**Background**
Owners and keepers of large, uneven lawns want them kept short without laying a boundary wire. They need a battery-powered robotic lawn mower that finds its way by RTK satellite positioning, cuts a wide strip and returns to its dock by itself.

**Goals**
- Cut a strip 450 mm wide and cover at least 700 m² an hour, not counting overlap between strips.
- Set its own cutting height anywhere from 30 to 60 mm.
- Mow for at least 45 minutes on one charge in heavy grass.
- Work on slopes of up to 40%, uphill and downhill.
- Keep every wheel on the ground, and the cut even, where one front corner stands 35 mm higher than the other.
- Notice obstacles ahead and beside it, and stop when it touches one.
- Stop its blades when it is lifted or when a stop button on top is pressed. Keep fingers and feet away from the blades at every cutting height.

**Constraints**
- 2,000 mowers a year.
- No larger than 850 mm long, 670 mm wide and 310 mm high; no more than 22 kg. One person carries it by a handhold.
- It docks nose first at an existing dock, which gives 29.4 V at 5 A. The dock's two sprung contacts, 4 mm across, lie on the centre line, 124.5 and 151.5 mm above the ground. They sit in a head 150 mm wide that stands 180 mm out from the dock, between 110 and 170 mm above the ground. Docking errs by up to 20 mm sideways and 4 mm in height.
- The dock sends position corrections by 868 MHz radio.
- It lives outdoors all season, in rain, wet clippings and under the hose: IP45.
- A removable key makes it dead for service and transport.

# The design

## What the lawn and the dock ask

At 20.3 kg, a 40% slope pulls back with 199 × 0.371 = 74 N. I add 20 N for grass drag. A strip 450 mm wide at 700 m²/h needs 0.43 m/s. The dock's 29.4 V suits seven lithium cells in series. The hardest demand is the raised corner: 35 mm across the front, with every wheel down and an even cut.

## One corner up: why the body is in three pieces

Drive wheels go at the rear and swivelling casters at the front, 472 mm ahead and 392 mm apart. With one caster 17.5 mm up and the other 17.5 mm down, I compare the error in cutting height at the outer blade tips.

| Layout | Error at the tips | Verdict |
|---|---|---|
| One 450 mm blade, rigid deck, rocking front axle | 17.5 × 225/196 × 242/472 = 10 mm | Scalps one side |
| Two blades on the same rigid deck | 8 and 13 mm | No better |
| Two blades, each in a half hinged to a central spine, with its own caster | About 4 mm, though up to 9.5 mm at the inner tips | Chosen |

The spine carries the drive wheels, pack and larger boards. Each half, or lobe, hinges 115 mm ahead of the axle, so its caster is 357 mm ahead of the hinge. The lobes' fronts stand 138 mm ahead of the charging bars and leave a bay 232 mm wide for the dock's head.

## Springs that hold the spine level

Free hinges would let the spine sag between wheels and casters. Each side needs about 4 N·m. One spring set to that, 57 mm from the hinge, would be compressed only 2 mm and go loose after 2° of travel.

So two springs of 32 N/mm oppose each other, 57 mm ahead of the hinge and 52 mm behind:

- Net moment: 307 N × 57 mm − 259 N × 52 mm = 4 N·m.
- Stiffness: 32 × (57² + 52²) = 190 N·m/rad.
- Pitch at the wheels' rated 9 N·m: 9 / (190 × 1.32²) = 0.027 rad, or 1.5°. The hinge turns 1.32 times as far as the spine.

Both springs stay seated over the full ±8°, where rubber buffers end the travel. With a third of the weight on the casters, each carries 33 N. It loses that load after 33 × 0.357/190 × 357 = 22 mm, which allows 44 mm between the two.

One 12 mm hardened shaft carries both lobes. The springs alone bend it with up to 31 N·m, or 187 MPa. A 6 mm aluminium plate under each plastic deck takes the spring forces to the hinge block.

## Two blades that must not meet

Blades of 234 mm set 216 mm apart overlap by 18 mm, so they can't stand abreast. Staggered by 112 mm, their centres are 243 mm apart and the tip circles clear by 9 mm with the lobes level. Pitched opposite ways at one cutting height, they part in height by up to (71 + 183) × tan 8° = 36 mm.

Each blade sits directly on a 100 W motor: 0.32 N·m at 3,000 rpm, 37 m/s at the tip. The motor stands in a die-cast cup screwed to a die-cast shield, which passes its heat to the blade's draught. The shield's rim is a comb with 8 mm slots. It hangs 5 mm below the blade and moves with it.

Behind the blades, the tub's floor alone would leave 70 mm open. A fixed comb of 3 mm aluminium, 400 mm wide and also with 8 mm slots, hangs there to 27 mm above the ground. Its ends stand up beside the tub and close the way between tub and wheels. It stands 54 mm behind the axle, and the nearest blade tip is 69 mm ahead of it: 54 + 69 = 123 mm apart. The side guards hang as low at about half that distance.

## Setting the height

The cup slides on two 8 mm rods, driven by a 10 × 1.5 mm screw. A gearmotor gives 0.15 N·m at 120 rpm, and 18:36 gears make that 0.3 N·m and 1.5 mm/s. Moving 150 N takes about 0.16 N·m in the thread and 0.08 N·m at its shoulder. The thread's 3° lead is below the friction angle of brass on steel, about 8°, so it locks without a brake; the effect of vibration is to be tested.

## Wheels, slope and grip

Each wheel needs 94 N × 0.11 m / 2 = 5.2 N·m on the slope. The gearmotor gives 9 N·m rated and 15 N·m peak. Its 48 rpm is 0.55 m/s on 220 mm wheels. The gearbox's own bearings carry the wheel. Lugged tyres are keyed to the rims.

## Seeing, stopping and power

Eleven sonars and a camera watch ahead and beside, and a twelfth sonar watches behind. Each lobe's cover floats on three rubber buffers, and a Hall sensor reads its movement. An unloaded caster slides 10 mm down its bearings, which signals lifting; either one stops the blades. The stop button has two Hall channels.

The pack holds 25.9 V × 12.5 Ah = 324 Wh. Both blades at full load, at 80% efficiency, take 250 W; with 50 W for the rest, that lasts about 65 minutes.

## Materials and processes at 2,000 a year

| Pieces | Material | Process and what it asks |
|---|---|---|
| Spine and lobe covers, sonar recesses, island, antenna pod | ASA | Injection moulding; recesses are separate, as their roofs would lock the cover's core |
| Tub, motor mounts, nose block, caster halves, pinion | PA6-GF30 | Injection moulding; slides form the tub's motor and nose openings |
| Lobe frames, rims | PP-GF30 | Injection moulding; the frames' bearing seats are bored |
| Lid; hood; stop button; gear | ABS; PP; PC; acetal | Injection moulding |
| Tyres | Natural rubber | Rubber moulding |
| Motor cups, shields | Aluminium A380 | Die casting; seats for bushes, nut and seal are reamed |
| Hinge carrier and blocks | Aluminium 6063-T6 | One extruded section, sawn and reamed |
| Spring plates, bridges, ground plane, tail comb | Aluminium 5052-H32 | Laser cutting; comb bent |
| Nose guard; battery strap | S355; DX51D | Laser cutting and bending |
| Forks, cover bar, charging bars | Stainless 304 | Laser cutting; forks bent |
| Pivot shaft; blades | Stainless 420 | Turned; laser-cut. Both hardened |
| Rods, lead screws, caster axles | Stainless 303 | Turning |
| Caster stems; lead nuts; hubs | 304; brass C360; 6061-T6 | Turning |
| Springs; gaskets and pad | Stainless 304; foam | Coiling; die cutting |

Motors, gearboxes, pack, bearings, seals, sensors, sockets and screws are bought. The nine circuit boards are FR4, etched and reflow-soldered.

## Leads across moving joints

Leads leave the tub through sealed sockets, and at the nose through a grommet. Each lobe has one trunk, slack across the hinge. The blade motor's lead makes half a turn of a helix above the motor, which takes up the 40 mm of height travel. Loops under the lid and spine cover let both lift off still plugged in.

## Assembly and service

1. Fit the gearmotors, hinge shaft, nose, pack and boards to the tub.
2. Build each lobe complete with its caster, height drive and cover.
3. Turn the tub on its back, drop in the springs, and draw each lobe down with four long screws.
4. Fit the shields, hubs and tail comb, then the lid, wheels and spine cover. Blades go on last.

A blade comes off from below with four screws. An isolator with a removable key sits in the tub's back wall.

## Check against the brief

| Target | Verdict |
|---|---|
| 450 mm strip | Met: 216 + 234 mm |
| 700 m²/h | Met: 0.45 × 0.55 × 3,600 = 890 m²/h, while turns take under a fifth of the time |
| Height 30 to 60 mm | Met: 25 to 65 mm |
| 45 minutes | To be tested; estimate 65 |
| 40% uphill | Torque met: 5.2 of 9 N·m; grip to be tested |
| 40% downhill | Missed nose first: weight leaves the drive wheels, so I limit it to an estimated 35%. Steeper slopes are taken backward or aslant, and the tail has a sonar to watch the way. The buyer has yet to say whether that will do |
| 35 mm corner | Wheels met by calculation: they follow 44 mm. Even cut missed: it is about 4 mm out at the outer tips, but up to 9.5 mm at the inner ones, and the two cuts meet in a step of 35 × (242 − 115)/357 = 12 mm. Will the buyer accept that? |
| Notice obstacles | To be tested |
| Stop on touch | Missed in the nose bay, which has no bumper, and at the side guards, which are fixed and stand a few millimetres outside the floating covers; only the sonars and the camera watch there. Missed at the tail too, which has a sonar but no bumper. Switching strips for all three places have to be worked out, in the bay clear of the dock's head. To be tested elsewhere |
| Stop when lifted | Missed where a drive wheel is lifted with no hand on the handhold: sensing that has to be worked out. Otherwise to be tested. Waiting for both casters to drop would miss one raised front corner, so either caster's drop stops the blades, after a lift of about 22 + 10 = 32 mm; so does a hand on the handhold. The risk is false stops, to be tested uphill and on the 35 mm corner, where the lower caster keeps only 33 × (1 − 17.5/22) = 7 N |
| Stop button | Provided; stopping time to be tested |
| Fingers and feet | Missed at the front and at the sides just ahead of the drive wheels, otherwise to be tested. The frame's front edge is raised, and the gap between the shields' combs, about 10 mm when level, changes as the lobes pitch. At full height these combs end 65 − 5 = 60 mm up, so a hand can slip under them from the front. A fixed comb for that end has to be worked out: it must pass through the 19 mm between the right caster's swing and the right shield, and close the gap between the lobes. At the sides, the guards end 117 mm ahead of the axle, but at their lower edge the tyres reach only √(110² − 83²) = 72 mm ahead of it. That leaves 45 mm open, about 60 mm from the left blade's tip; a guard there has to be worked out. Behind, the tail comb leaves 27 mm instead of 70 mm. But each of its upright ends hangs by a neck of 7 × 3 mm: a push of 50 N, 37 mm out, bends that with 50 × 37/10.5 = 176 MPa, near its yield even before the twist. The slot beside each neck must be left out. The depth of both combs needs probe tests, and they may flatten tall grass, the tail comb when the mower works backward |
| Size | Met on level ground: 772 × 602 × 280 mm. A lobe at the top of its travel reaches about 320 mm, but only where the ground has raised its caster by 357 × sin 8° = 50 mm. The 320 mm is over the 310 mm limit, so I must ask the buyer whether that counts there |
| 22 kg, handhold | Mass not shown yet: the estimate of 20.3 kg leaves only 1.7 kg, so the parts must be weighed. Carrying missed for many people: from the handhold in its tail the mower hangs 153 + 616 = 769 mm down, about the height of a standing adult's knuckles. A handhold nearer the middle, and its strength, have to be worked out |
| Dock | Bars of 56 × 14 mm cover the error at rest, but with only 7 − 4 − 2 = 1 mm to spare in height. A 5% error in the lobe springs' force moves the nose 1.7 mm, so taller bars have to be worked out. Rated wheel torque moves the nose 13 mm, so it must dock gently; to be tested |
| 868 MHz corrections | Receiver and antenna fitted; range to be tested, and with it steering by RTK and the return to the dock |
| IP45 | To be tested, as is a season's sun on the natural rubber and outer plastics |
| Removable key | Met: the isolator, rated 48 V and 50 A, cuts off the pack's 25.9 V and 25 A, and its key comes out when it is off |

One clearance is tight. At full height, with the lobes at opposite ends of travel, the left shield passes the right deck by an estimated 1.8 mm. Its tolerances have to be added up, and the first mower must confirm it.

## Blades still within reach

The model that follows has no front comb, no guards just ahead of the drive wheels, no firmer necks on the tail comb, no switching strips in the nose bay, on the side guards or at the tail, no handhold near the middle, no taller charging bars, and no sensing of a lifted drive wheel. All of them hold up its release, and so do the buyer's answers on the uneven cut, the downhill limit and the raised lobe's height.

design.py (build123d, millimetres) builds the pieces and their assembly, and ends with product, the parts list, where each made piece names the folder of its shop programs. Part 1 of 4:

FILE: design.py
"""Robotic lawn mower with RTK navigation, two sprung lobes and a 450 mm cut.
+x is the mower's left, -y is forward, and the origin lies on the ground under the middle of the rear axle."""

import math
from bisect import bisect
from functools import cache
from itertools import accumulate

from build123d import *


CUT, KEEP = Mode.SUBTRACT, Mode.INTERSECT
SIDES = (1, -1)  # left, right
WALL, THIN, DRAFT, LEAD_IN = 3.0, 2.5, 1.5, 0.5
CORNER_R, ROOT_R = 1.5, 1.0  # in the mouldings' inside corners: between walls, and at the roots of ribs, bosses and thin walls
SEAT_STOCK = 0.3  # a side, on moulded bearing seats that are bored afterwards
MAGNET_SEAT = 6.1  # for a glued magnet 6 x 3
PILOT = {2.2: 1.75, 2.9: 2.3, 3.5: 2.8, 4.2: 3.35}  # cored holes for thread-forming screws

# Drive wheels
WHEEL_R, WHEEL_FACE, WHEEL_W = 110, 256, 46
RIM_R, RIM_LIP, DISH_R, DISH_DEPTH, DISH_STEP, DISH_LINES = 100, 2.5, 74, 44, 7, 14
LUGS, LUG_H, TYRE_BORE = 44, 4, 196  # the bore is stretched onto the rim
RIM_RIBS, TYRE_KEYS = 7, (-35, 0, 35)
HEX_AF, HEX_FROM, HEX_TO, WHEEL_HOLE = 14, 190, 208, 6.6  # gearbox shaft
GEARBOX_D, GEARBOX_FACE, GEARBOX_L, GEARBOX_PCD, GEARBOX_RATIO = 42, 180, 60, 35, 100
WHEEL_MOTOR_L, MOUNT_FACE, MOUNT_PCD, MOUNT_T = 62, 146, 64, 4

# Spine cover. Rows: y, deck z, x and z of the rail's top, half width at the foot of the flank
SPINE_ROWS = [(-505, 190, 54, 192, 110), (-460, 204, 75, 207, 125), (-430, 215, 92, 222, 140), (-393, 228, 108, 236, 160), (-350, 237, 122, 246, 180),
              (-305, 244, 132, 253, 195), (-245, 250, 139, 259, 210), (-175, 254, 143, 262, 219), (-110, 256, 143, 265, 220), (-40, 258, 139, 268, 214),
              (50, 258, 128, 271, 199), (140, 257, 105, 268, 176), (175, 256, 94, 266, 165)]
SPINE_SIDE = [(0, -494, 130), (80, -466, 40), (131, -385, 260), (153, -270, 520), (159, -128, 14), (256, -128, 4), (256, 116, 4), (112, 144, 300)]
SPINE_TAIL, SPINE_RIM, CHEEK_RIM, ARCH_Z = (0, 164, 600), 122, 116, 226
RAIL_TOP, RAIL_FLANK = 7, 12
FENDER_R, FENDER_LIP, FENDER_END, FENDER_FLARE = 126, 117, 97, (222, 17)
FENDER_FOOT = (22, 238, -131, 142)  # the block behind each sill: width, x, front, top
RECESSES = [(s * 72, y, z) for y, z in ((-303, 232), (59, 246)) for s in SIDES]  # floor of each screw recess
SPINE_RIB_X, SPINE_RIB_T, SPINE_RIBS = 98, 2.4, [(-260, 231), (-200, 233), (-50, 233), (10, 233), (110, 233)]  # y and lower edge of each cross rib
# A place on each corner inside the cover: brow and island's seat; then each side's flank, rail, fender and recesses
SPINE_CORNERS = [(0, -457, 230), (0, -179, 251), *((s * x, y, z) for s in SIDES for x, y, z in ((150, -260, 250), (140, -100, 262), (253, 0, 233), (72, -280, 243), (72, 38, 254)))]
BROW = [(0, -470, 80), (49, -449, 6), (47, -345, 10), (30, -320, 10), (-30, -320, 10), (-47, -345, 10), (-49, -449, 6)]
BROW_TOP = [(-480, 223), (-410, 245), (-310, 251)]
SONAR_HOLE, SONAR_L, BEZEL_D, BEZEL_H = 14, 14, 17, 1.5
BROW_FOOT, BROW_DRAFT, BROW_SONAR_Z, BROW_FAN = 190, 3, 217, 21
RAIN_AT, GRIP_AT, GRIP_L = (0, 154.5, 238), (0, 153.2, 172), 90  # rain sensor and the handhold's switch
TAIL_SONAR = ((24, 154.02, 238), (0.04, 1, 0))  # beside the rain sensor, square to the curved tail
GUSSETS, GUSSET_PITCH, GUSSET_Z, GUSSET_SLOPE = 4, 24, 180, 35  # over the handhold, a finger's width apart
GUSSET_L, GUSSET_H, GUSSET_T, GUSSET_DRAFT = 150, 64, 2.7, 0.65  # along and square to their sloping edge

# Island, stop button and antenna pod
ISLAND_SEAT, ISLAND_TOP, TAIL_TOP = 251, 273, 267
ISLAND = [(-54, -176, 49), (54, -176, 49), (38, 64, 8), (-38, 64, 8)]
ISLAND_TAIL = [(-29, 40, 4), (29, 40, 4), (27, 102, 6), (-27, 102, 6)]
ISLAND_SCREWS = [(s * x, y) for x, y in ((32, -88), (22, 42)) for s in SIDES]
DRAIN_Y, DRAIN_D = -85, 8
GATE_POCKET = (8, 4, 0.7)  # in the seats of island and pod, under the vestiges of their gates: wide, long, deep
STOP_Y, STOP_D, STOP_TOP, STOP_TRAVEL, START_Y = -124, 30, 280, 3, 0
POD_SEAT, POD_TOP, POD_CAP = 241, 257, 263
POD = [(-16, -410, 2), (16, -410, 2), (28, -397, 2), (28, -334, 3), (21, -326, 3), (-21, -326, 3), (-28, -334, 3), (-28, -397, 2)]
ANTENNA_Y, POD_SCREWS = -383, [(s * 16, -355) for s in SIDES]
ANTENNA, ANTENNA_DAM, GROUND_Z, GROUND_T = (35, 35, 12), 5, 234, 1.5  # the patch stands on a ground plane under the brow
POD_DRAINS, SPOUT_D, SPOUT_BORE, LEAD_HOLE = [(s * 26, -372) for s in SIDES], 8.6, 4.6, 8

# Nose
NOSE_BACK, NOSE_FACE, PAD_FACE, NOSE_W, NOSE_Z = -447, -467, -476, 96, (80, 176)
BAR_L, BAR_H, BAR_T, BAR_Z, BAR_STUD = 56, 14, 2, (151.5, 124.5), 18
CAMERA_Z, CAMERA_FACE, WELL_Z, WELL_RIB_X, WELL_SILL = 103, -462, (90, 110.5), 13, 95.5
NOSE_TOP_SCREWS, NOSE_LOW_SCREWS = [(s * 20, 169) for s in SIDES], [(s * 39, 100) for s in SIDES]
GUARD_SCREWS, NOSE_PORT, NOSE_PORT_Z = [(s * 20, 138) for s in SIDES], 12, 152
GUARD_T, FINGER_X, FINGER_W, FINGER_Y, FINGER_Z = 3, 17, 10, -482, 51

# Tub and lid
TUB_RIM, TUB_FLOOR, KEEL_FLOOR, LID_TOP = 185, 70, 128, 194
KEEL_X, KEEL_NOSE, TUB_X, TUB_FRONT, WELL_FRONT, TUB_BACK, TUB_FLANGE, CORD_D = 42, -434, 135, -82, -36, 116, 15, 3
LID_SCREWS = [(s * x, y) for s in SIDES for x, y in [*((KEEL_X + 10, y) for y in (-410, -330, -235, -140)), (105, TUB_FRONT - 10), (TUB_X + 10, -40), (TUB_X + 10, 70), (55, TUB_BACK + 10)]]
LID_PEGS, PEG_D, LID_BOSS = [(s * (TUB_X + 10), 15) for s in SIDES], 4, 17
# Sealed sockets, fitted from inside: M23 for the lobes in the keel's sides, M12 for the keys and SMA for the antenna in the lid
LOBE_THREAD, KEY_THREAD, SMA_THREAD, ISOLATOR_THREAD = 23, 12, 6.35, 22
LOBE_SOCKET, KEY_SOCKET, ANTENNA_SOCKET, VENT_AT = (-118, 158), (0, -215), (0, ANTENNA_Y + 18), (0, -255)
ISOLATOR_AT, ISOLATOR_L, RADIO_AT, RADIO_ANTENNA = (97, 100), 34, (-345, 166), (70, 14, 0.6)
COVER_BAR_T, COVER_BAR_X = 5, 22
PACK, PACK_Y, PACK_Z = (104, 136, 72), 39, TUB_FLOOR + WALL
STRAP_T, STRAP_FOOT, STRAP_TOP, PAD_T = 2, 84, 150, 4.5
STRAP_SCREWS = [(s * 68, y) for s in SIDES for y in (44, 96)]
TAIL_COMB_W, TAIL_COMB_T, TAIL_COMB_Y, TAIL_COMB_TOP, TAIL_SLOTS = 400, 3, 56, 150, 23  # between the drive wheels
TAIL_COMB_SCREWS = [(s * x, 42) for s in SIDES for x in (88, 116)]

# Boards: size, screw holes, place
PCB = 1.6
MAIN_SIZE, MAIN_HOLES, MAIN_AT = (170, 150), [(x, y) for x in (-42, 42) for y in (-46, 14, 66)], (0, 30, 156)
NAV_SIZE, NAV_HOLES, NAV_AT = (66, 120), [(x, y) for x in (-27, 27) for y in (-54, 54)], (0, -340, 140)
KEY_SIZE, KEY_HOLES, KEY_AT = (56, 50), [(x, y) for x in (-22, 22) for y in (-19, 19)], (0, STOP_Y - 12, 246.5)
HALL_SIZE, HALL_HOLES, STANDOFF = (32, 16), [(-12, 0), (12, 0)], 8
LIFT_SIZE, LIFT_HOLES = (52, 16), [(-22, 0), (22, 0)]
KEY_WAYS, KEY_WAY_D = [(x - MAIN_AT[0], y - MAIN_AT[1]) for x, y in STRAP_SCREWS], 6  # a hex key reaches the strap's screws through the main board
# The mouths of their plugs, on the boards' edges but for the navigation board's antenna and radio
MAIN_PLUGS = {"left lobe": (29, -75), "right lobe": (-29, -75), "keys": (0, -75), "charge": (60, -75), "navigation": (-60, -75), "thermistor": (-85, -64),
              "pack": (85, -12), "left wheel": (85, 42), "right wheel": (-85, 42)}
MAIN_PEGS = [(s * x, y) for s in SIDES for x, y in ((17.65, -69.85), (40.35, -69.85), (79.85, 39.65), (79.85, 44.35))] + [(60, -69.85)]  # of the Micro-Fit headers
NAV_PLUGS = {"main": (0, 60), "camera": (-10, -60), "antenna": (0, -25), "radio": (20, -44)}
KEY_PLUGS = {"main": (0, 25), "sonars": (28, 0), "start": (6, -25), "rain": (-6, -25), "grip": (-28, 0), "tail": (16, -25)}
HALL_PLUG = (0, -8)

# Lobe cover. Rows: y, inner and outer x, crown z, fullness of the inner and outer shoulder, rise of the inner lip
LOBE_BASE, LOBE_RIM, SILL_LOW, SILL_TOP, LOBE_BACK = 88, 132, 104, 120, -140
LOBE_ROWS = [(-615, 161, 235, 116, 2.8, 3.2, 0), (-612, 149, 247, 136, 2.8, 3.5, 0), (-607, 138, 257, 158, 2.7, 3.8, 0), (-597, 129, 265, 188, 2.5, 4.0, 0),
             (-583, 122, 271, 216, 2.3, 4.0, 0), (-562, 118, 275, 241, 2.2, 4.0, 0), (-530, 117, 278, 259, 2.1, 4.0, 0), (-485, 119, 279, 267, 2.1, 3.9, 0),
             (-430, 128, 278, 268, 2.8, 3.8, 0), (-360, 146, 276, 262, 6.0, 3.7, 2), (-290, 156, 271, 252, 11.0, 3.7, 13), (-220, 161, 259, 243, 13.0, 3.7, 27),
             (-125, 162, 238, 232, 13.0, 3.7, 44)]
SILL = [(262, -470, 3), (297, -446, 60), (296, -320, 500), (255, LOBE_BACK - 3, 14), (205, LOBE_BACK - 3, 3)]
SKIRT, SKIRT_LOW, SKIRT_TOP = [(116, -616, 55), (281, -616, 52), (281, -471, 6), (246, -447, 20), (116, -447, 12)], 77, 130
EYE_X, EYE_W, EYE_Z, EYE_FLOOR, EYE_R, EYE_SONAR_Z, EYE_FAN = 198, 110, (152, 186), -594, 110, 169, 15
WINDOW_TAPER, GLUE_GAP = 6, 0.04  # eyes and scoops seat on the taper of their windows
SCOOP_Y, SCOOP_Z = (-478, -246), (155, 190)
SCOOP_FLOOR = [(270, -490), (268, -400), (259, -320), (247, -275), (277, -245)]
COVER_POSTS, POST_TOP, BUFFER_D, BUFFER_H = [(197, -545), (232, -345), (205, -200)], 205, 15, 15
BUMP_AT, BUMP_Z = (205, -405), 225  # collision sensor

# Lobe frame
DECK, DECK_T, CREASE_Z, GUARD_LOW, FRONT_LOW = 100, 3.5, 92, 27, 56
BUMP_TRAVEL, FLARE_Y = 10, -503  # the cover's skirt gives this far before it meets the frame
CASTER_BOX = [(131, -601, 42), (265, -601, 42), (265, -471, 6), (246, -447, 20), (131, -444, 6)]  # inside the skirt
FRAME = [(54, -447, 8), (150, -447, 5), (200, FLARE_Y, 5), (280, FLARE_Y, 2), (298, -445, 140), (298, -275, 150), (272, -117, 6), (156, -119, 12), (140, -42, 10),
         (54, -42, 8), (6, -130, 20), (6, -186, 8), (19, -204, 10), (19, -228, 8), (54, -262, 10)]
SHIELD_NOTCH = [(-18, -206, 2), (0, -206, 2), (0, -156, 2), (-18, -186, 6)]  # in the right deck, between its spring seat and the rim of the left shield
GUARD_RIBS = (-332, -295, -205, -168)
FRAME_R = 0.8  # under the deck's bevelled edge, and in these corners: the caster box's back and side, and the shroud's root
FRAME_CORNERS = [(200, -446, DECK), (264, -480, DECK), (270, -340, DECK - DECK_T)]
SHROUD_AT, SHROUD_R, SHROUD_ARC = (170, -275), 117, (-60, 0)
JUNCTION, JUNCTION_AT, JUNCTION_EARS = (26, 84, 22), (176, -242), [(19, s * 17) for s in SIDES]

# Lobe pivot
PIVOT_Y, PIVOT_H, PIVOT_D, PITCH = -115, 14, 12, 8
PIVOT_Z = DECK + PIVOT_H
PROFILE_W, PROFILE_T, PROFILE_R, PROFILE_HOLE = 46, 6, 11.5, 17
CARRIER_L, BLOCK_L, BLOCK_X, PROFILE_SCREW = 92, 90, 92.2, 25
SHAFT_CLIP = BLOCK_X + BLOCK_L / 2 + 1.2
# Two springs work against each other across each pivot: 4 N m net and 190 N m a radian, so that the wheels' rated torque pitches the spine 1.5 degrees.
SPRING_AT, REBOUND_AT, SPRING_D, SPRING_WIRE, SPRING_TOP, DROOP_AT = (24, -172), (112, -63), 26, 4, 150, (76, -63)
LOBE_SPRING = (SPRING_D, SPRING_WIRE, SPRING_TOP - DECK, 59.6, 6.5)  # outside, wire, fitted and free length, active coils: 32 N/mm, 310 N
REBOUND_SPRING = (SPRING_D, SPRING_WIRE, SPRING_TOP - DECK, 58.1, 6.5)  # 32 N/mm, 260 N
PLATE = [(18, -188, 6), (28, -202, 6), (28, -222, 6), (66, -260, 6), (155, -260, 6), (155, -310, 8), (246, -310, 8), (246, -128, 8), (146, -128, 10), (130, -51, 6), (59, -51, 6), (18, -125, 12)]
PLATE_T, PLATE_WINDOW = 6, [(178, -288, 10), (224, -288, 10), (224, -184, 10), (178, -184, 10)]
RIB_X, RIB_SCREW_Y = (165, 236), (-300, -230, -160)  # the deck's long ribs, and where the plate is screwed to them
BUMP_STOP = (30, PIVOT_Y - (KEEL_FLOOR - BUFFER_H - PIVOT_Z) / math.tan(math.radians(PITCH)) - PIVOT_H / math.sin(math.radians(PITCH)) + BUFFER_D / 2)
DROOP_SEAT = PIVOT_Z + BUFFER_H + (DROOP_AT[1] + BUFFER_D / 2 - PIVOT_Y) * math.tan(math.radians(PITCH)) - PIVOT_H / math.cos(math.radians(PITCH))

# Casters
CASTER_X, CASTER_Y, TRAIL, CASTER_R, CASTER_W = 196, -498, 26, 50, 38
CASTER_BED, CASTER_SCREW_R, CASTER_GROOVES = 41, 24, 30
FORK_T, FORK_BEND, FORK_GAP, FORK_TOP, FORK_L, FORK_EYE = 3, 4, 44.4, 107, 32, 10
STEM_BEARINGS, STEM_SEAT, AXLE_SEAT = (112, 142), 27.94, 21.94  # for 6001 and 608 bearings
CASTER_DROP, LIFT_Z = 10, 171.5  # an unloaded caster slides down in its bearings, away from the lift board

# Cutters and their height drives; in a cutter's own frame +y points to its drive
BLADE_D, BLADE_T, BLADE_PCD, BLADE_ROOT, BLADE_TIP = 234, 2, 32, 40, 9
CUTTER_X, CUTTER_Y, STAGGER = 108, -242, 112
HEIGHT, HEIGHT_RANGE = 55, (25, 65)
HUB_D, HUB_FLANGE, HUB_BOSS, HUB_TOP, HUB_PILOT, SPINDLE_D, SPINDLE_FLAT = 44, 10, 20, 15, 16, 8, 3.5
CUP_FLOOR, CUP_D, CUP_TOP, BLADE_MOTOR_D, BLADE_MOTOR_L, BLADE_MOTOR_PCD = 19, 64, 96, 57, 64, 38
SHIELD_R, SHIELD_EDGE, COMB_DROP, COMB_SLOT, COMB_PITCH, COMB_OPEN = BLADE_D / 2 + 4, 12, 5, 8, 6, 20  # the last two in degrees
RODS, ROD_D, ROD_SEAT, GUIDE_L = [(s * 24, 46) for s in SIDES], 8, 104, 30
ROD_FOOT, GUIDE_LOW = DECK - DECK_T, ROD_SEAT - HEIGHT_RANGE[0]  # the rods pass the deck and stand on the spring plate
BRIDGE_Z, BRIDGE_T = HEIGHT_RANGE[1] + GUIDE_LOW + GUIDE_L, 3
SCREW_Y, SCREW_D, SCREW_PITCH, JOURNAL_D, GEAR_SEAT_D = 52, 10, 1.5, 6, 5
MODULE, PINION_TEETH, GEAR_TEETH, GEAR_W, GEAR_Z = 1, 18, 36, 4, 181
LIFT_MOTOR_Y = SCREW_Y + MODULE * (PINION_TEETH + GEAR_TEETH) / 2
HOME_AT, CLIP_AT, CLIP_H = (22, 84), (-27, 35), 6
HOOD = [(-38.5, -38.5, 38), (38.5, -38.5, 38), (38.5, 106, 12), (-38.5, 106, 12)]
HOOD_TOP, HOOD_SCREWS, GASKET_T, GASKET_GAP = 195, [(s * x, y) for x, y in ((32, -34), (24, 114)) for s in SIDES], 3, 2


def tan(degrees):
    return math.tan(math.radians(degrees))


def ring_of(diameter, count, start=45):
    return [(diameter / 2 * math.cos(math.radians(start + 360 * k / count)), diameter / 2 * math.sin(math.radians(start + 360 * k / count))) for k in range(count)]


def oblong(width, y0, y1, r, x=0):
    return [(x - width / 2, y0, r), (x + width / 2, y0, r), (x + width / 2, y1, r), (x - width / 2, y1, r)]


def both_sides(half):
    """An outline that is symmetric about x = 0, from its left half."""
    return half + [(-x, y, r) for x, y, r in reversed(half) if x]


def outline(corners, inset=0.0, z=0.0):
    """A closed wire through anticlockwise corners (x, y, radius), moved in by inset."""
    arcs = []
    for k, (x, y, r) in enumerate(corners):
        here = Vector(x, y, z)
        into, out = (here - Vector(*corners[k - 1][:2], z)).normalized(), (Vector(*corners[(k + 1) % len(corners)][:2], z) - here).normalized()
        turn = math.atan2(into.cross(out).Z, into.dot(out))
        inward = Vector(-into.Y - out.Y, into.X + out.X).normalized()
        here += inward * (inset / math.cos(turn / 2))
        r = max(r - math.copysign(1, turn) * inset, 0.5)
        reach = r * abs(math.tan(turn / 2))
        arcs.append((here - into * reach, here + inward * math.copysign(r / math.cos(turn / 2) - r, turn), here + out * reach))
    return Wire([e for k, arc in enumerate(arcs) for e in (Edge.make_line(arcs[k - 1][2], arc[0]), Edge.make_three_point_arc(*arc))])


class Slab(BasePartObject):
    """An outline raised (or sunk) from z0 to z1, leaning in by its draft."""

    def __init__(self, corners, z0, z1, inset=0.0, draft=DRAFT, mode=Mode.ADD):
        foot = outline(corners, inset, z0)
        solid = Solid.make_loft([foot, outline(corners, inset + abs(z1 - z0) * tan(draft), z1)], ruled=True) if draft else Solid.extrude(Face(foot), (0, 0, z1 - z0))
        super().__init__(solid, mode=mode)


class Post(BasePartObject):
    """A boss, pin or hole from z0 to z1: d at z0, narrowing by its draft."""

    def __init__(self, d, z0, z1, draft=1.0, mode=Mode.ADD):
        foot, h = Plane((0, 0, z0), x_dir=(1, 0, 0), z_dir=(0, 0, z1 - z0)), abs(z1 - z0)
        super().__init__(Solid.make_cone(d / 2, d / 2 - h * tan(draft), h, foot) if draft else Solid.make_cylinder(d / 2, h, foot), mode=mode)


class Pilot(Post):
    """The cored hole for a thread-forming screw, from its mouth z0 to z1."""

    def __init__(self, size, z0, z1):
        super().__init__(PILOT[size], z0, z1, 0.55, CUT)


class Round(Post):
    """A plain cylinder from z0 to z1."""

    def __init__(self, d, z0, z1, mode=Mode.ADD):
        super().__init__(d, z0, z1, 0, mode)


class Rib(BasePartObject):
    """A drafted rib from a to b, t thick at its root z0."""

    def __init__(self, a, b, z0, z1, t=2.4, draft=0.7, mode=Mode.ADD):
        run, lean = Vector(*b) - Vector(*a), abs(z1 - z0) * tan(draft)
        foot, top = (Wire.make_polygon([(u, -w, z), (run.length - u, -w, z), (run.length - u, w, z), (u, w, z)]) for u, w, z in ((0, t / 2, z0), (lean, t / 2 - lean, z1)))
        super().__init__(Plane((*a, 0), x_dir=run, z_dir=(0, 0, 1)) * Solid.make_loft([foot, top], ruled=True), mode=mode)


class Across(BasePartObject):
    """A side profile of (y, z) points, drawn from x0 to x1."""

    def __init__(self, points, x0=-320, x1=320, mode=Mode.ADD):
        super().__init__(Solid.extrude(Face(Wire.make_polygon([(x0, y, z) for y, z in points])), (x1 - x0, 0, 0)), mode=mode)


class Turned(BasePartObject):
    """A profile of (radius, z) points, revolved about z."""

    def __init__(self, points, mode=Mode.ADD):
        super().__init__(Solid.revolve(Face(Wire.make_polygon([(r, 0, z) for r, z in points])), 360, Axis.Z), mode=mode)


class Seat(Turned):
    """A bore with a lead-in at its mouth, d at its floor; stock stays on its wall."""

    def __init__(self, d, mouth, floor, stock=0, draft=0):
        r, flare = d / 2 - stock, (abs(floor - mouth) - LEAD_IN) * tan(draft)
        super().__init__([(0, mouth), (d / 2 + LEAD_IN + flare, mouth), (r + flare, mouth + math.copysign(LEAD_IN + stock, floor - mouth)), (r, floor), (0, floor)], CUT)


def creases(part, hollow=True):
    """The edges where a part's faces meet in an inside corner; or else in an outside one, as those of the room that hollows a moulding."""
    first, found = {}, ShapeList()
    for face in part.faces():
        for edge in face.edges():
            normal = face.normal_at(edge @ 0.5)
            if edge in first and first[edge].cross(normal).dot(edge % 0.5) * (1 if hollow else -1) > 0.5:
                found.append(edge)
            first[edge] = normal
    return found


def level(edges, *heights):
    """Those of the edges that lie flat at one of the heights."""
    return [e for e in edges if any(all(abs((e @ t).Z - z) < 0.01 for t in (0, 0.4, 1)) for z in heights)]


def facing(at, way, x_dir=None):
    """A place whose z points along way."""
    way = Vector(way)
    return Plane(at, x_dir=x_dir or ((0, 1, 0) if abs(way.X) > 0.9 else (1, 0, 0) if not way.X else (0, 0, 1)), z_dir=way).location


UP, DOWN, FORWARD, BACK = (0, 0, 1), (0, 0, -1), (0, -1, 0), (0, 1, 0)


def fanned(centre, r, fan, lean=0):
    """Three sonars on the front of a round wall, each square to it: its place and the way it looks."""
    return [(Vector(centre) + Vector(0, -r, 0).rotate(Axis.Z, k * fan), Vector(FORWARD).rotate(Axis.X, -lean).rotate(Axis.Z, k * fan)) for k in (-1, 0, 1)]


def flipped(part):
    with BuildPart() as p:
        add(part)
        mirror(about=Plane.YZ, mode=Mode.REPLACE)
    return p.part


def even(rows, count, sizes):
    """Rows at even steps of their first sizes, on curves that pass through the given rows and never overshoot them."""
    steps = [math.hypot(b[0] - a[0], max(abs(v - u) for u, v in zip(a[1:sizes], b[1:sizes]))) for a, b in zip(rows, rows[1:])]
    rates = [[(v - u) / h for u, v in zip(a, b)] for a, b, h in zip(rows, rows[1:], steps)]
    slopes = [rates[0], *([2 * p * q / (p + q) if p * q > 0 else 0 for p, q in zip(a, b)] for a, b in zip(rates, rates[1:])), rates[-1]]
    out = []
    for i in range(count):
        s, k = i * sum(steps) / (count - 1), 0
        while k < len(steps) - 1 and s > steps[k]:
            s, k = s - steps[k], k + 1
        t, h = s / steps[k], steps[k]
        out.append([(1 + 2 * t) * (1 - t) ** 2 * a + t * (1 - t) ** 2 * h * p + t * t * (3 - 2 * t) * b + t * t * (t - 1) * h * q
                    for a, b, p, q in zip(rows[k], rows[k + 1], slopes[k], slopes[k + 1])])
    return out


# ---------------------------------------------------------------- spine cover and what it carries

def spine_section(y, deck, rail_x, rail_z, foot_x, slope, wall):
    """Deck, rails and flanks at y; with wall, the room inside them."""
    drop = wall * math.hypot(1, slope)
    foot, crest = (rail_x - RAIL_FLANK + wall * 0.33, deck - 1 - drop), (rail_x + wall * 0.33, rail_z - drop)
    edge = (rail_x + RAIL_TOP - wall * 0.35, rail_z - 0.5 - drop)
    flank = [edge, (foot_x - 17 - wall * 0.82, rail_z - 33 - drop * 0.66), (foot_x - 4 - wall * 1.03, 186), (foot_x - wall, 105 - wall)]
    at = lambda p, s: Vector(s * p[0], y, p[1])
    side = lambda s: [Edge.make_line(at(foot, s), at(crest, s)), Edge.make_line(at(crest, s), at(edge, s)), Edge.make_bezier(*(at(p, s) for p in flank))]
    return Wire([Edge.make_three_point_arc(at(foot, -1), (0, y, deck - drop), at(foot, 1)), *side(1), Edge.make_line(at(flank[-1], 1), at(flank[-1], -1)), *side(-1)[::-1]])


def spine_loft(wall):
    rows = even(SPINE_ROWS, 16, 2)
    near = [(rows[max(k - 1, 0)], rows[min(k + 1, len(rows) - 1)]) for k in range(len(rows))]
    return Solid.make_loft([spine_section(*row, (b[1] - a[1]) / (b[0] - a[0]), wall) for row, (a, b) in zip(rows, near)])


def brow(wall):
    """The raised wedge behind the nose that holds three sonars and the pod."""
    crowns = [Wire([Edge.make_three_point_arc((-60, y, z - 9 - wall), (0, y, z - wall), (60, y, z - 9 - wall)),
                    *Wire.make_polygon([(60, y, z - 9 - wall), (60, y, 180), (-60, y, 180), (-60, y, z - 9 - wall)], close=False).edges()]) for y, z in BROW_TOP]
    with BuildPart() as p:
        Slab(BROW, BROW_FOOT - wall, 260, wall, draft=BROW_DRAFT)
        add(Solid.make_loft(crowns), mode=KEEP)
    return p.part


def fender(wall):
    """The left wheel arch, which flares into the flank; with wall, the room for the wheel."""
    r = FENDER_R - wall
    with BuildPart() as p:
        with BuildSketch(Plane.XY.offset(WHEEL_R)):
            with BuildLine():
                arch = Line((WHEEL_FACE + 20, r), (FENDER_FLARE[0], r))
                flare = TangentArc(arch @ 1, (140 - wall, r + FENDER_FLARE[1]), tangent=(-1, 0))
                Polyline(flare @ 1, (140 - wall, 0), (WHEEL_FACE + 20, 0), arch @ 0)
            make_face()
        revolve(axis=Axis((0, 0, WHEEL_R), (1, 0, 0)), revolution_arc=180)
        if not wall:
            Across([(FENDER_END + 4, 100), (170, 100), (170, 260), (FENDER_END - 4, 260)], mode=CUT)
    return p.part


def spine_body(wall):
    with BuildPart() as p:
        add(spine_loft(wall))
        add([fender(wall), flipped(fender(wall))])
        Slab(both_sides(SPINE_SIDE + [SPINE_TAIL]), 114 - wall, 290, wall - 2, draft=1.0, mode=KEEP)
        add(brow(wall))
        for s in SIDES:
            Slab(oblong(FENDER_FOOT[0], FENDER_FOOT[2], -110, 4, s * FENDER_FOOT[1]), 114 - wall, FENDER_FOOT[3] - wall, wall, draft=3)
        for plan, seat in ((ISLAND, ISLAND_SEAT), (ISLAND_TAIL, ISLAND_SEAT), (POD, POD_SEAT)):
            Slab(plan, seat - wall, seat + 30, -0.4 - wall, draft=-DRAFT, mode=CUT)
        for x, y, z in RECESSES:
            with Locations((x, y)):
                Post(20 + wall, z - wall, z + 20, draft=-38, mode=CUT)
    return p.part


BROW_CENTRE = BROW[0][1] + BROW[0][2] * math.hypot(1, (BROW[1][1] - BROW[0][1]) / BROW[1][0])
BROW_SONARS = fanned((0, BROW_CENTRE, BROW_SONAR_Z), BROW[0][2] - (BROW_SONAR_Z - BROW_FOOT) * tan(BROW_DRAFT), BROW_FAN, BROW_DRAFT)
GROUND, GROUND_TOP = oblong(80, ANTENNA_Y - 39, ANTENNA_Y + 53, 22), GROUND_Z + GROUND_T
ANTENNA_WINDOW = oblong(ANTENNA[0] + 1, ANTENNA_Y - ANTENNA[1] / 2 - 0.5, ANTENNA_Y + ANTENNA[1] / 2 + 0.5, 4.5)


@cache
def spine_shell():
    """The cover without the holes that a slide and the drill form."""
    with BuildPart() as ribs:
        for s in SIDES:
            Rib((s * SPINE_RIB_X, SPINE_RIBS[0][0] - 2), (s * SPINE_RIB_X, 170), 270, 232, SPINE_RIB_T)
            for y, z in SPINE_RIBS:
                Rib((s * (SPINE_RIB_X - 0.5), y), (s * 190, y), 270, z, SPINE_RIB_T)
        with Locations(Pos(0, GRIP_AT[1], GUSSET_Z) * Rot(-GUSSET_SLOPE, 0, 0)):  # these tie the tail wall to the deck when the mower hangs from its handhold
            with GridLocations(GUSSET_PITCH, 0, GUSSETS, 1):
                Rib((0, -GUSSET_L), (0, 0), GUSSET_H, 0, GUSSET_T, GUSSET_DRAFT)
    with BuildPart() as room:
        add(spine_body(WALL))
        corners = creases(room.part, False)
        fillet([corners.sort_by_distance((x, y, z))[0] for x, y, z in SPINE_CORNERS], CORNER_R)
        add(ribs.part, mode=CUT)
    key_posts = [(KEY_AT[0] + x, KEY_AT[1] + y) for x, y in KEY_HOLES]
    with BuildPart() as bosses:
        with Locations(*key_posts):
            Post(6.6, ISLAND_SEAT - 1, KEY_AT[2])
            Post(6.6, ISLAND_SEAT - 1, ISLAND_SEAT + 5)
        for end in (POD_SEAT + ANTENNA_DAM, GROUND_TOP):  # a dam round the antenna, and the seat of its ground plane
            Slab(ANTENNA_WINDOW, POD_SEAT - 1, end, -2.3)
        with Locations(*POD_SCREWS):
            Post(7.4, POD_SEAT - 1, GROUND_TOP)
        with Locations(*POD_DRAINS):  # these drain the pod's seat past the ground plane
            Post(SPOUT_D, POD_SEAT - 1, GROUND_Z - 3)
        with Locations((0, STOP_Y)):  # seat of the stop spring
            Post(19, ISLAND_SEAT - 1, ISLAND_SEAT + 2)
            Post(15, ISLAND_SEAT + 2, ISLAND_SEAT, mode=CUT)
    with BuildPart() as holes:
        Slab(ANTENNA_WINDOW, GROUND_TOP, POD_SEAT + ANTENNA_DAM, draft=-1)
        for back, seat in ((ISLAND_TAIL[2][1], ISLAND_SEAT), (POD[4][1], POD_SEAT)):
            Slab(oblong(GATE_POCKET[0], back - GATE_POCKET[1], back, 1), seat, seat - GATE_POCKET[2], draft=5)
        for d, places in ((5.5, RECESSES), (3.9, ISLAND_SCREWS), (3.3, POD_SCREWS), (SPOUT_BORE, POD_DRAINS), (LEAD_HOLE, [(0, START_Y)])):
            with Locations(*[place[:2] for place in places]):
                Round(d, 220, 260)
    with BuildPart() as p:
        add(spine_body(0))
        add(room.part, mode=CUT)
        Across([(-520, 90), (-520, CHEEK_RIM), (-457, CHEEK_RIM), (-453, 156), (-420, 156), (-378, ARCH_Z - 8), (-340, ARCH_Z), (-160, ARCH_Z), (-146, SPINE_RIM), (200, SPINE_RIM), (200, 90)], mode=CUT)
        with Locations(*[facing((s * WHEEL_FACE, 0, WHEEL_R), (s, 0, 0), DOWN) for s in SIDES]):
            Round(2 * FENDER_LIP, -10, 10, mode=CUT)
        with Locations(Plane.XZ.offset(-170)):  # handhold
            Slab([(-85, 100, 2), (85, 100, 2), (70, GRIP_AT[2], 20), (-70, GRIP_AT[2], 20)], 0, 30, draft=0, mode=CUT)
        with Locations(Plane.XZ.offset(440)):
            Slab([(-NOSE_W / 2 - 5, 100, 2), (NOSE_W / 2 + 5, 100, 2), (NOSE_W / 2 + 1, NOSE_Z[1] + 3, 4), (-NOSE_W / 2 - 1, NOSE_Z[1] + 3, 4)], 0, 70, draft=0, mode=CUT)
        add(bosses.part)
        add(holes.part, mode=CUT)
        with Locations(*key_posts):
            Pilot(2.9, KEY_AT[2], ISLAND_SEAT + 3)
    return p.part


def sonar_holes(sonars):
    with BuildPart() as p:
        with Locations(*[facing(at, way) for at, way in sonars]):
            Round(SONAR_HOLE, -8, 1)
    return p.part


@cache
def spine_blank():
    with BuildPart() as p:
        add(spine_shell())
        add(sonar_holes([(RAIN_AT, BACK)]), mode=CUT)
    return p.part


@cache
def make_spine_cover():
    with BuildPart() as p:
        add(spine_blank())
        add(sonar_holes([*BROW_SONARS, TAIL_SONAR]), mode=CUT)
        with Locations((0, DRAIN_Y)):
            Round(DRAIN_D, ISLAND_SEAT - WALL, ISLAND_SEAT, mode=CUT)
    return p.part


@cache
def make_ground_plane():
    with BuildPart() as p:
        Slab(GROUND, 0, GROUND_T, draft=0)
        for d, places in ((3.3, POD_SCREWS), (SPOUT_D + 0.2, POD_DRAINS), (LEAD_HOLE + 3, [(0, ANTENNA_Y)])):
            with Locations(*places):
                Round(d, 0, GROUND_T, mode=CUT)
    return p.part


@cache
def make_island():
    with BuildPart() as room:
        Slab(ISLAND, ISLAND_SEAT, ISLAND_TOP - THIN, THIN, draft=4)
        Slab(ISLAND_TAIL, ISLAND_SEAT, TAIL_TOP - THIN, THIN, draft=4)
        with Locations((0, STOP_Y)):
            Post(64, ISLAND_TOP, ISLAND_TOP - THIN - 1, draft=20, mode=CUT)
            Post(STOP_D + 5.6, ISLAND_TOP, ISLAND_SEAT + STOP_TRAVEL + 2, mode=CUT)
        with Locations((0, START_Y)):
            Post(32, ISLAND_TOP, ISLAND_TOP - THIN - 2, mode=CUT)
        with Locations(*ISLAND_SCREWS):
            Post(8, ISLAND_TOP, ISLAND_SEAT, mode=CUT)
        fillet(level(creases(room.part, False), ISLAND_TOP - THIN, ISLAND_TOP - THIN - 1, TAIL_TOP - THIN), ROOT_R)
    with BuildPart() as p:
        Slab(ISLAND, ISLAND_SEAT, ISLAND_TOP - 1, draft=4)
        Slab(ISLAND, ISLAND_TOP - 1, ISLAND_TOP, (ISLAND_TOP - 1 - ISLAND_SEAT) * tan(4), draft=45)
        Slab(ISLAND_TAIL, ISLAND_SEAT, TAIL_TOP, draft=4)
        add(room.part, mode=CUT)
        with Locations((0, STOP_Y)):
            Post(60, ISLAND_TOP, ISLAND_TOP - 1, draft=45, mode=CUT)
            Post(STOP_D + 0.6, ISLAND_SEAT + STOP_TRAVEL + 2, ISLAND_TOP, draft=0.6, mode=CUT)
        with Locations((0, START_Y)):
            Post(27, ISLAND_TOP, ISLAND_TOP - 2, draft=3, mode=CUT)
            Round(22.1, ISLAND_SEAT, ISLAND_TOP, mode=CUT)
        with Locations(*ISLAND_SCREWS):
            Pilot(3.5, ISLAND_SEAT, ISLAND_TOP - THIN)
    return p.part


STOP_H = STOP_TOP - ISLAND_SEAT - STOP_TRAVEL


@cache
def make_stop_button():
    with BuildPart() as p:
        Post(STOP_D, 2, STOP_H, draft=0.6)
        fillet(p.edges().sort_by(Axis.Z)[-1], 2)
        Post(STOP_D + 5, 0, 2)  # keeps it under the island
        Post(STOP_D - 4, 0, STOP_H - THIN, draft=0.6, mode=CUT)
        fillet(level(creases(p.part), STOP_H - THIN), ROOT_R)
        Post(10, STOP_H - 1, 1)  # stem for the magnet
        Seat(MAGNET_SEAT, 1, 4)
        Post(4.6, 4, STOP_H - THIN, draft=0.6, mode=CUT)
    return p.part


def pod_body(wall):
    with BuildPart() as p:
        Slab([(x, y, r + wall) for x, y, r in POD], POD_SEAT, POD_TOP - wall, wall, draft=3)
        with BuildSketch(Plane.YZ):
            with BuildLine():
                fall = ThreePointArc((-352, POD_TOP - wall + 0.5), (-336 - wall / 3, POD_TOP - 3 - wall), (-322 - wall, POD_TOP - 11 - wall))
                Polyline(fall @ 1, (-310, POD_TOP - 11 - wall), (-310, POD_TOP + 5), (-352, POD_TOP + 5), fall @ 0)
            make_face()
        extrude(amount=40, both=True, mode=CUT)
        Slab(oblong(33, ANTENNA_Y - 18.5, ANTENNA_Y + 18.5, 4), POD_TOP - 1 - wall, POD_CAP - wall, wall, draft=5)
    return p.part


@cache
def make_pod():
    with BuildPart() as room:
        add(pod_body(2))
        fillet([e for e in creases(room.part, False) if e.center().Z > POD_SEAT + 1], ROOT_R)
    with BuildPart() as p:
        add(pod_body(0))
        add(room.part, mode=CUT)
        Rib((-20, ANTENNA_Y), (20, ANTENNA_Y), POD_CAP, POD_CAP - 0.4, 0.9, 20, mode=CUT)  # a seam across the cap
        with Locations(*POD_SCREWS):
            Post(6.6, POD_TOP - 1, POD_SEAT)
        fillet(level(creases(p.part), POD_TOP - 2), ROOT_R)
        with Locations(*POD_SCREWS):
            Pilot(2.9, POD_SEAT, POD_TOP - 2)
    return p.part


NOSE = Plane.XZ.offset(-NOSE_BACK).location  # the block's own z points forward from its back
NOSE_D, PAD_D, CAMERA_D = NOSE_BACK - NOSE_FACE, NOSE_BACK - PAD_FACE, NOSE_BACK - CAMERA_FACE
BAR_STUDS = [(s * BAR_STUD, z) for z in BAR_Z for s in SIDES]
LEAD_STUDS = [(s * BAR_STUD, z) for s, z in zip(SIDES, BAR_Z)]  # a second nut on these clamps each charge lead's terminal metal to metal
CAMERA_SCREWS = [(s * 10, CAMERA_Z) for s in SIDES]


@cache
def make_nose_block():
    face, pad, well = oblong(NOSE_W, *NOSE_Z, 6), oblong(63, 114, 162, 5), oblong(38, *WELL_Z, 3)
    with BuildPart() as room:
        Slab(face, 0, NOSE_D - THIN, THIN)
        Slab(pad, 1, PAD_D - THIN, THIN - 0.5)
        Slab(well, NOSE_D, CAMERA_D - THIN, -THIN, mode=CUT)
        fillet(level(creases(room.part, False), NOSE_D - THIN, PAD_D - THIN), ROOT_R)
        with Locations(*NOSE_TOP_SCREWS, *NOSE_LOW_SCREWS):
            Post(13, NOSE_D, NOSE_D - 6, mode=CUT)
            Post(9.6, NOSE_D - 6, 0, mode=CUT)
        with Locations(*CAMERA_SCREWS):
            Post(5, CAMERA_D, CAMERA_D - 6, mode=CUT)
    with BuildPart() as p:
        Slab(face, 0, NOSE_D)
        Slab(pad, NOSE_D - 1, PAD_D)
        add(room.part, mode=CUT)
        Slab(well, NOSE_D, CAMERA_D, mode=CUT)
        for s in SIDES:  # a frame round the lens, and a bump under it
            Rib((s * WELL_RIB_X, WELL_Z[0] - 1), (s * WELL_RIB_X, WELL_Z[1] + 1), CAMERA_D - 1, CAMERA_D + 3, 1.8, 2)
        Rib((-WELL_RIB_X, WELL_SILL), (WELL_RIB_X, WELL_SILL), CAMERA_D - 1, CAMERA_D + 2, 1.6, 2)
        with Locations((0, WELL_Z[0] + 1.5)):
            Post(6, CAMERA_D - 1, CAMERA_D + 3.5, draft=12)
        with Locations(*NOSE_TOP_SCREWS, *NOSE_LOW_SCREWS):
            Post(8.4, NOSE_D, NOSE_D - 3, mode=CUT)
            Post(5, 0, NOSE_D, mode=CUT)
        with Locations(*BAR_STUDS):
            Round(4.5, PAD_D - THIN, PAD_D, mode=CUT)
        with Locations((0, CAMERA_Z)):
            Round(12.2, 0, NOSE_D, mode=CUT)
        with Locations(*CAMERA_SCREWS):
            Pilot(2.2, CAMERA_D - 6, CAMERA_D - 1)
    return p.part


@cache
def make_contact_bar():
    with BuildPart() as p:
        with BuildSketch():
            RectangleRounded(BAR_L, BAR_H, 1.5)
            with GridLocations(2 * BAR_STUD, 0, 2, 1):
                Circle(2, mode=CUT)  # for flush studs
        extrude(amount=BAR_T)
    return p.part


def bent(points, t, r, width, plane):
    """A sheet t thick with square bends of inner radius r, along a middle line of points on the plane."""
    points = [Vector(*p) for p in points]
    ways = [(b - a).normalized() for a, b in zip(points, points[1:])]
    left = [Vector(-w.Y, w.X) * (t / 2) for w in ways]
    face = lambda s: [points[0] + left[0] * s, *(p + (u + v) * s for p, u, v in zip(points[1:], left, left[1:])), points[-1] + left[-1] * s]
    section = Face(Wire.make_polygon(face(1) + face(-1)[::-1]))
    for s in SIDES:
        for corner, u, v in zip(face(s)[1:], ways, ways[1:]):
            section = section.fillet_2d(r if u.cross(v).Z * s > 0 else r + t, [section.vertices().sort_by_distance(corner)[0]])
    return plane.offset(-width / 2) * Solid.extrude(section, (0, 0, width))


GUARD_HALF, CHIN_Y, CHIN_Z, FINGER_ROOT, FINGER_R = NOSE_W / 2, NOSE_FACE + 3, NOSE_Z[0] - 5, FINGER_Y + 6, FINGER_W / 2 - 0.5
GUARD_HOLES = [(4.5, NOSE_TOP_SCREWS + GUARD_SCREWS + NOSE_LOW_SCREWS), (NOSE_PORT, [(0, NOSE_PORT_Z)])]


@cache
def make_nose_guard():
    """Closes the nose block's back, juts out under it as a chin, and ends in two fingers."""
    back = NOSE_BACK + GUARD_T / 2
    with BuildPart() as p:
        add(bent([(back, NOSE_Z[1]), (back, CHIN_Z), (FINGER_Y, CHIN_Z), (FINGER_Y, FINGER_Z)], GUARD_T, GUARD_T, NOSE_W, Plane.YZ))
        with BuildSketch():
            for s in SIDES:
                Polygon(*[(s * x, y) for x, y in ((GUARD_HALF, CHIN_Y), (FINGER_X + FINGER_W / 2, FINGER_ROOT), (FINGER_X + FINGER_W / 2, FINGER_Y - 9), (60, FINGER_Y - 9), (60, CHIN_Y))][::s], align=None)
            with Locations((0, FINGER_ROOT - 8)):
                Rectangle(2 * FINGER_X - FINGER_W, 16)
        extrude(amount=NOSE_Z[0], mode=CUT)
        fillet(p.edges().filter_by(Axis.Y).group_by(Axis.Z)[0], FINGER_R)
        with Locations(NOSE):
            for d, places in GUARD_HOLES:
                with Locations(*places):
                    Round(d, -GUARD_T, 0, mode=CUT)
    return p.part


# ---------------------------------------------------------------- lobes

def lobe_hoop(y, x0, x1, crown, inner, outer, lip, count=28):
    """Points over the lobe at y, from its outer foot to its inner one, closer where it curves."""
    fine, height = [], crown - LOBE_BASE
    for k in range(601):
        t = math.pi * (1 - math.cos(math.pi * (k % 300) / 300)) / 4 + math.pi / 2 * (k // 300)
        up, across = (outer, outer) if k < 300 else (inner, 2 + (inner - 2) / 5)
        rise, out = abs(math.sin(t)) ** (2 / up) * (0 < k < 600), math.copysign(abs(math.cos(t)) ** (2 / across), math.cos(t))
        fine.append(Vector((x0 + x1) / 2 + out * ((x1 - x0) / 2 - tan(DRAFT) * height * rise), y, LOBE_BASE + rise * (height + lip * ((1 - out) / 2) ** 2)))
    ways = [b - a for a, b in zip(fine, fine[1:])]
    run = [0, *accumulate(w.length + 0.15 * height * math.radians(w.get_angle(v)) for w, v in zip(ways, ways[1:] + ways[-1:]))]
    spots = [(bisect(run, s := run[-1] * k / count) - 1, s) for k in range(1, count)]
    return [fine[0], *(fine[i] + ways[i] * ((s - run[i]) / (run[i + 1] - run[i])) for i, s in spots), fine[-1]]


@cache
def lobe_loft(wall):
    """The lobe's skin; with wall, each hoop is moved square to the skin by that much."""
    hoops = [lobe_hoop(*row) for row in even(LOBE_ROWS, 24, 4)]
    sections = []
    for k, hoop in enumerate(hoops):
        before, after = hoops[max(k - 1, 0)], hoops[min(k + 1, len(hoops) - 1)]
        normals = [(hoop[min(i + 1, len(hoop) - 1)] - hoop[max(i - 1, 0)]).cross(after[i] - before[i]).normalized() for i in range(len(hoop))]
        back = wall * max(min(n.Y for n in normals), 0)
        points = [p + Vector(0, back, 0) + Vector(n.X, 0, n.Z) * ((wall - back * n.Y) / (n.X ** 2 + n.Z ** 2)) for p, n in zip(hoop, normals)]
        for end in (0, -1):
            points[end] = Vector(points[end].X, points[end].Y, LOBE_BASE - wall / 3)
        sections.append(Wire([Edge.make_spline(points, parameters=list(range(len(points)))), Edge.make_line(points[-1], points[0])]))
    return Solid.make_loft(sections)


@cache
def lobe_body(wall):
    with BuildPart() as p:
        add(lobe_loft(wall))
        Across([(LOBE_BACK + 3 - wall, 80), (LOBE_BACK - 24 - wall, 290), (-100, 290), (-100, 80)], mode=CUT)
        Across([(-640, 70), (-640, SKIRT_TOP - 1 - wall), (FLARE_Y, SKIRT_TOP - 1 - wall), (FLARE_Y, 70)], mode=CUT)
        Slab(SKIRT, SKIRT_LOW - wall, SKIRT_TOP - wall, wall, draft=1)
        Slab(SILL, 95 - wall, SILL_TOP - wall, wall, draft=6)
    return p.part


@cache
def lobe_shell():
    """The left cover without the openings that slides form. It floats on three buffers, and its skirt is the bumper."""
    with BuildPart() as room:
        add(lobe_body(WALL))
        fillet(level(creases(room.part, False), SKIRT_TOP - WALL, SILL_TOP - WALL), CORNER_R)
        for y, z in ((-510, 240), (-465, 244), (COVER_POSTS[1][1], 238), (-260, 228)):
            Rib((100, y), (300, y), 275, z, 2.4, mode=CUT)
        with Locations(*COVER_POSTS):
            Post(10.5, 280, POST_TOP + BUFFER_H, draft=0.6, mode=CUT)
        with Locations(BUMP_AT):
            Post(11, 280, BUMP_Z + 15, draft=0.6, mode=CUT)
    with BuildPart() as p:
        add(lobe_body(0))
        add(room.part, mode=CUT)
        Across([(FLARE_Y - BUMP_TRAVEL - 2, 70), (FLARE_Y - BUMP_TRAVEL, SILL_LOW), (-100, SILL_LOW), (-100, 70)], EYE_X, 320, mode=CUT)
        Slab(oblong(124, -470, -110, 2, 156), 70, LOBE_RIM, draft=10, mode=CUT)
        for x, y in COVER_POSTS:
            with Locations((x, y)):
                Round(4.96, POST_TOP + BUFFER_H, POST_TOP + BUFFER_H + 9, mode=CUT)
                Post(4.4, POST_TOP + BUFFER_H + 9, roof(x, y), draft=0.6, mode=CUT)
        with Locations(BUMP_AT):
            Seat(MAGNET_SEAT, BUMP_Z + 15, BUMP_Z + 18)
            Post(4.6, BUMP_Z + 18, roof(*BUMP_AT), draft=0.6, mode=CUT)
    return p.part


def roof(x, y):
    """Height of the left cover's inside over a point."""
    return max(hit.Z for hit, _ in lobe_body(WALL).find_intersection_points(Axis((x, y, 0), UP))) - 0.5


def scoop_window(inset, reach=290):
    with BuildPart(Plane.YZ) as p:
        Slab(oblong(SCOOP_Y[1] - SCOOP_Y[0], *SCOOP_Z, 7, sum(SCOOP_Y) / 2), reach, 236, inset - (reach - 272) * tan(WINDOW_TAPER), draft=WINDOW_TAPER)
    return p.part


def eye_window(inset, reach=620):
    with BuildPart(Plane.XZ) as p:
        Slab(oblong(EYE_W, *EYE_Z, 5, EYE_X), reach, 568, inset - (reach - 604) * tan(WINDOW_TAPER), draft=WINDOW_TAPER)
    return p.part


def lobe_cover():
    with BuildPart() as p:
        add(lobe_shell())
        add([eye_window(-GLUE_GAP), scoop_window(-GLUE_GAP)], mode=CUT)
    return p.part


@cache
def make_left_cover():
    return lobe_cover()


@cache
def make_right_cover():
    return flipped(make_left_cover())


LOBE_SONARS = fanned((EYE_X, EYE_FLOOR + EYE_R, EYE_SONAR_Z), EYE_R, EYE_FAN)


def eye_body(wall):
    with BuildPart() as p:
        add(eye_window(wall))
        with Locations((EYE_X, EYE_FLOOR + EYE_R)):
            Round(2 * (EYE_R - 2.2 + 1.1 * wall), EYE_Z[0] - 8, EYE_Z[1] + 8, mode=CUT)
    return p.part


@cache
def eye_blank():
    with BuildPart() as p:
        add(eye_body(0))
        add(lobe_loft(0), mode=KEEP)
        add(eye_body(2), mode=CUT)
    return p.part


@cache
def make_left_eye():
    # The recess for a lobe's three sonars; a piece of its own because its roof would lock the cover's core
    with BuildPart() as p:
        add(eye_blank())
        add(sonar_holes(LOBE_SONARS), mode=CUT)
    return p.part


@cache
def make_right_eye():
    return flipped(make_left_eye())


SCOOP_LOOK = Vector(1, -1, 0).normalized()

SCOOP_SONAR = Vector(SCOOP_FLOOR[-2][0] + 8, SCOOP_FLOOR[-2][1] + 8, sum(SCOOP_Z) / 2)


def scoop_body(wall):
    with BuildPart() as p:
        add(scoop_window(wall))
        with BuildSketch(Plane.XY.offset(SCOOP_Z[0] - 5)):
            back = [(x - 2 + wall, y + (2 - wall) * 0.5 * (y > -300)) for x, y in SCOOP_FLOOR]
            Polygon(*back[::-1], (300, back[0][1]), (300, back[-1][1]), align=None)
        extrude(amount=SCOOP_Z[1] - SCOOP_Z[0] + 10, dir=UP, mode=KEEP)
    return p.part


@cache
def scoop_blank():
    with BuildPart() as p:
        add(scoop_body(0))
        add(lobe_loft(0), mode=KEEP)
        add(scoop_body(2), mode=CUT)
    return p.part


@cache
def make_left_scoop():
    # The flank's long recess; a piece of its own because its roof would lock the cover's core
    with BuildPart() as p:
        add(scoop_blank())
        with Locations(facing(SCOOP_SONAR, SCOOP_LOOK)):
            Round(SONAR_HOLE, -6, 1, mode=CUT)
    return p.part


@cache
def make_right_scoop():
    return flipped(make_left_scoop())


def cutter_place(side):
    """A cutter's own frame on the ground: the left one lies behind and is turned round."""
    return Pos(side * CUTTER_X, CUTTER_Y + side * STAGGER / 2) * Rot(0, 0, 90 + side * 90)


BLOCK_SCREWS = [(x, y) for x in (-PROFILE_SCREW, PROFILE_SCREW) for y in (-PROFILE_HOLE, PROFILE_HOLE)]
PLATE_SCREWS = [(BLOCK_X + x, PIVOT_Y + y) for x, y in BLOCK_SCREWS]
BLOCK_PEGS = [(0, y) for y in (-PROFILE_HOLE, PROFILE_HOLE)]
RIB_SCREWS = [(RIB_X[0], RIB_SCREW_Y[0]), *((RIB_X[1], y) for y in RIB_SCREW_Y)]
JUNCTION_SCREWS = [(JUNCTION_AT[0] + x, JUNCTION_AT[1] + y) for x, y in JUNCTION_EARS]


def tray(wall, top):
    """The deck with its bevelled edge and the guard that hangs from it."""
    with BuildPart() as p:
        Slab(FRAME, CREASE_Z - wall / 2, GUARD_LOW - wall, wall, draft=-1)
        Slab(FRAME, CREASE_Z - wall / 2, top, wall, draft=35)
    return p.part


def shroud():
    """The curved wall that hangs inside the side guard, where that rises toward the nose."""
    (x, y), (first, last) = SHROUD_AT, (Vector(1, 0).rotate(Axis.Z, angle) for angle in SHROUD_ARC)
    with BuildPart() as p:
        with Locations(SHROUD_AT):
            Turned([(SHROUD_R - 1.8, DECK - 2), (SHROUD_R - 1.1, GUARD_LOW + 1), (SHROUD_R + 1.1, GUARD_LOW + 1), (SHROUD_R + 1.8, DECK - 2)])
            Slab([(60 * first.X, 60 * first.Y, 1), (200 * first.X, 200 * first.Y, 1), (200 * last.X, 200 * last.Y, 1), (60 * last.X, 60 * last.Y, 1)], DECK, GUARD_LOW, draft=0.7, mode=KEEP)
        Rib((x + SHROUD_R - 2.4, y - 2), (x + SHROUD_R + 20, y - 2), DECK - 2, GUARD_LOW + 2, 4.4)
        add(tray(WALL / 2, DECK - 1), mode=KEEP)
    return p.part
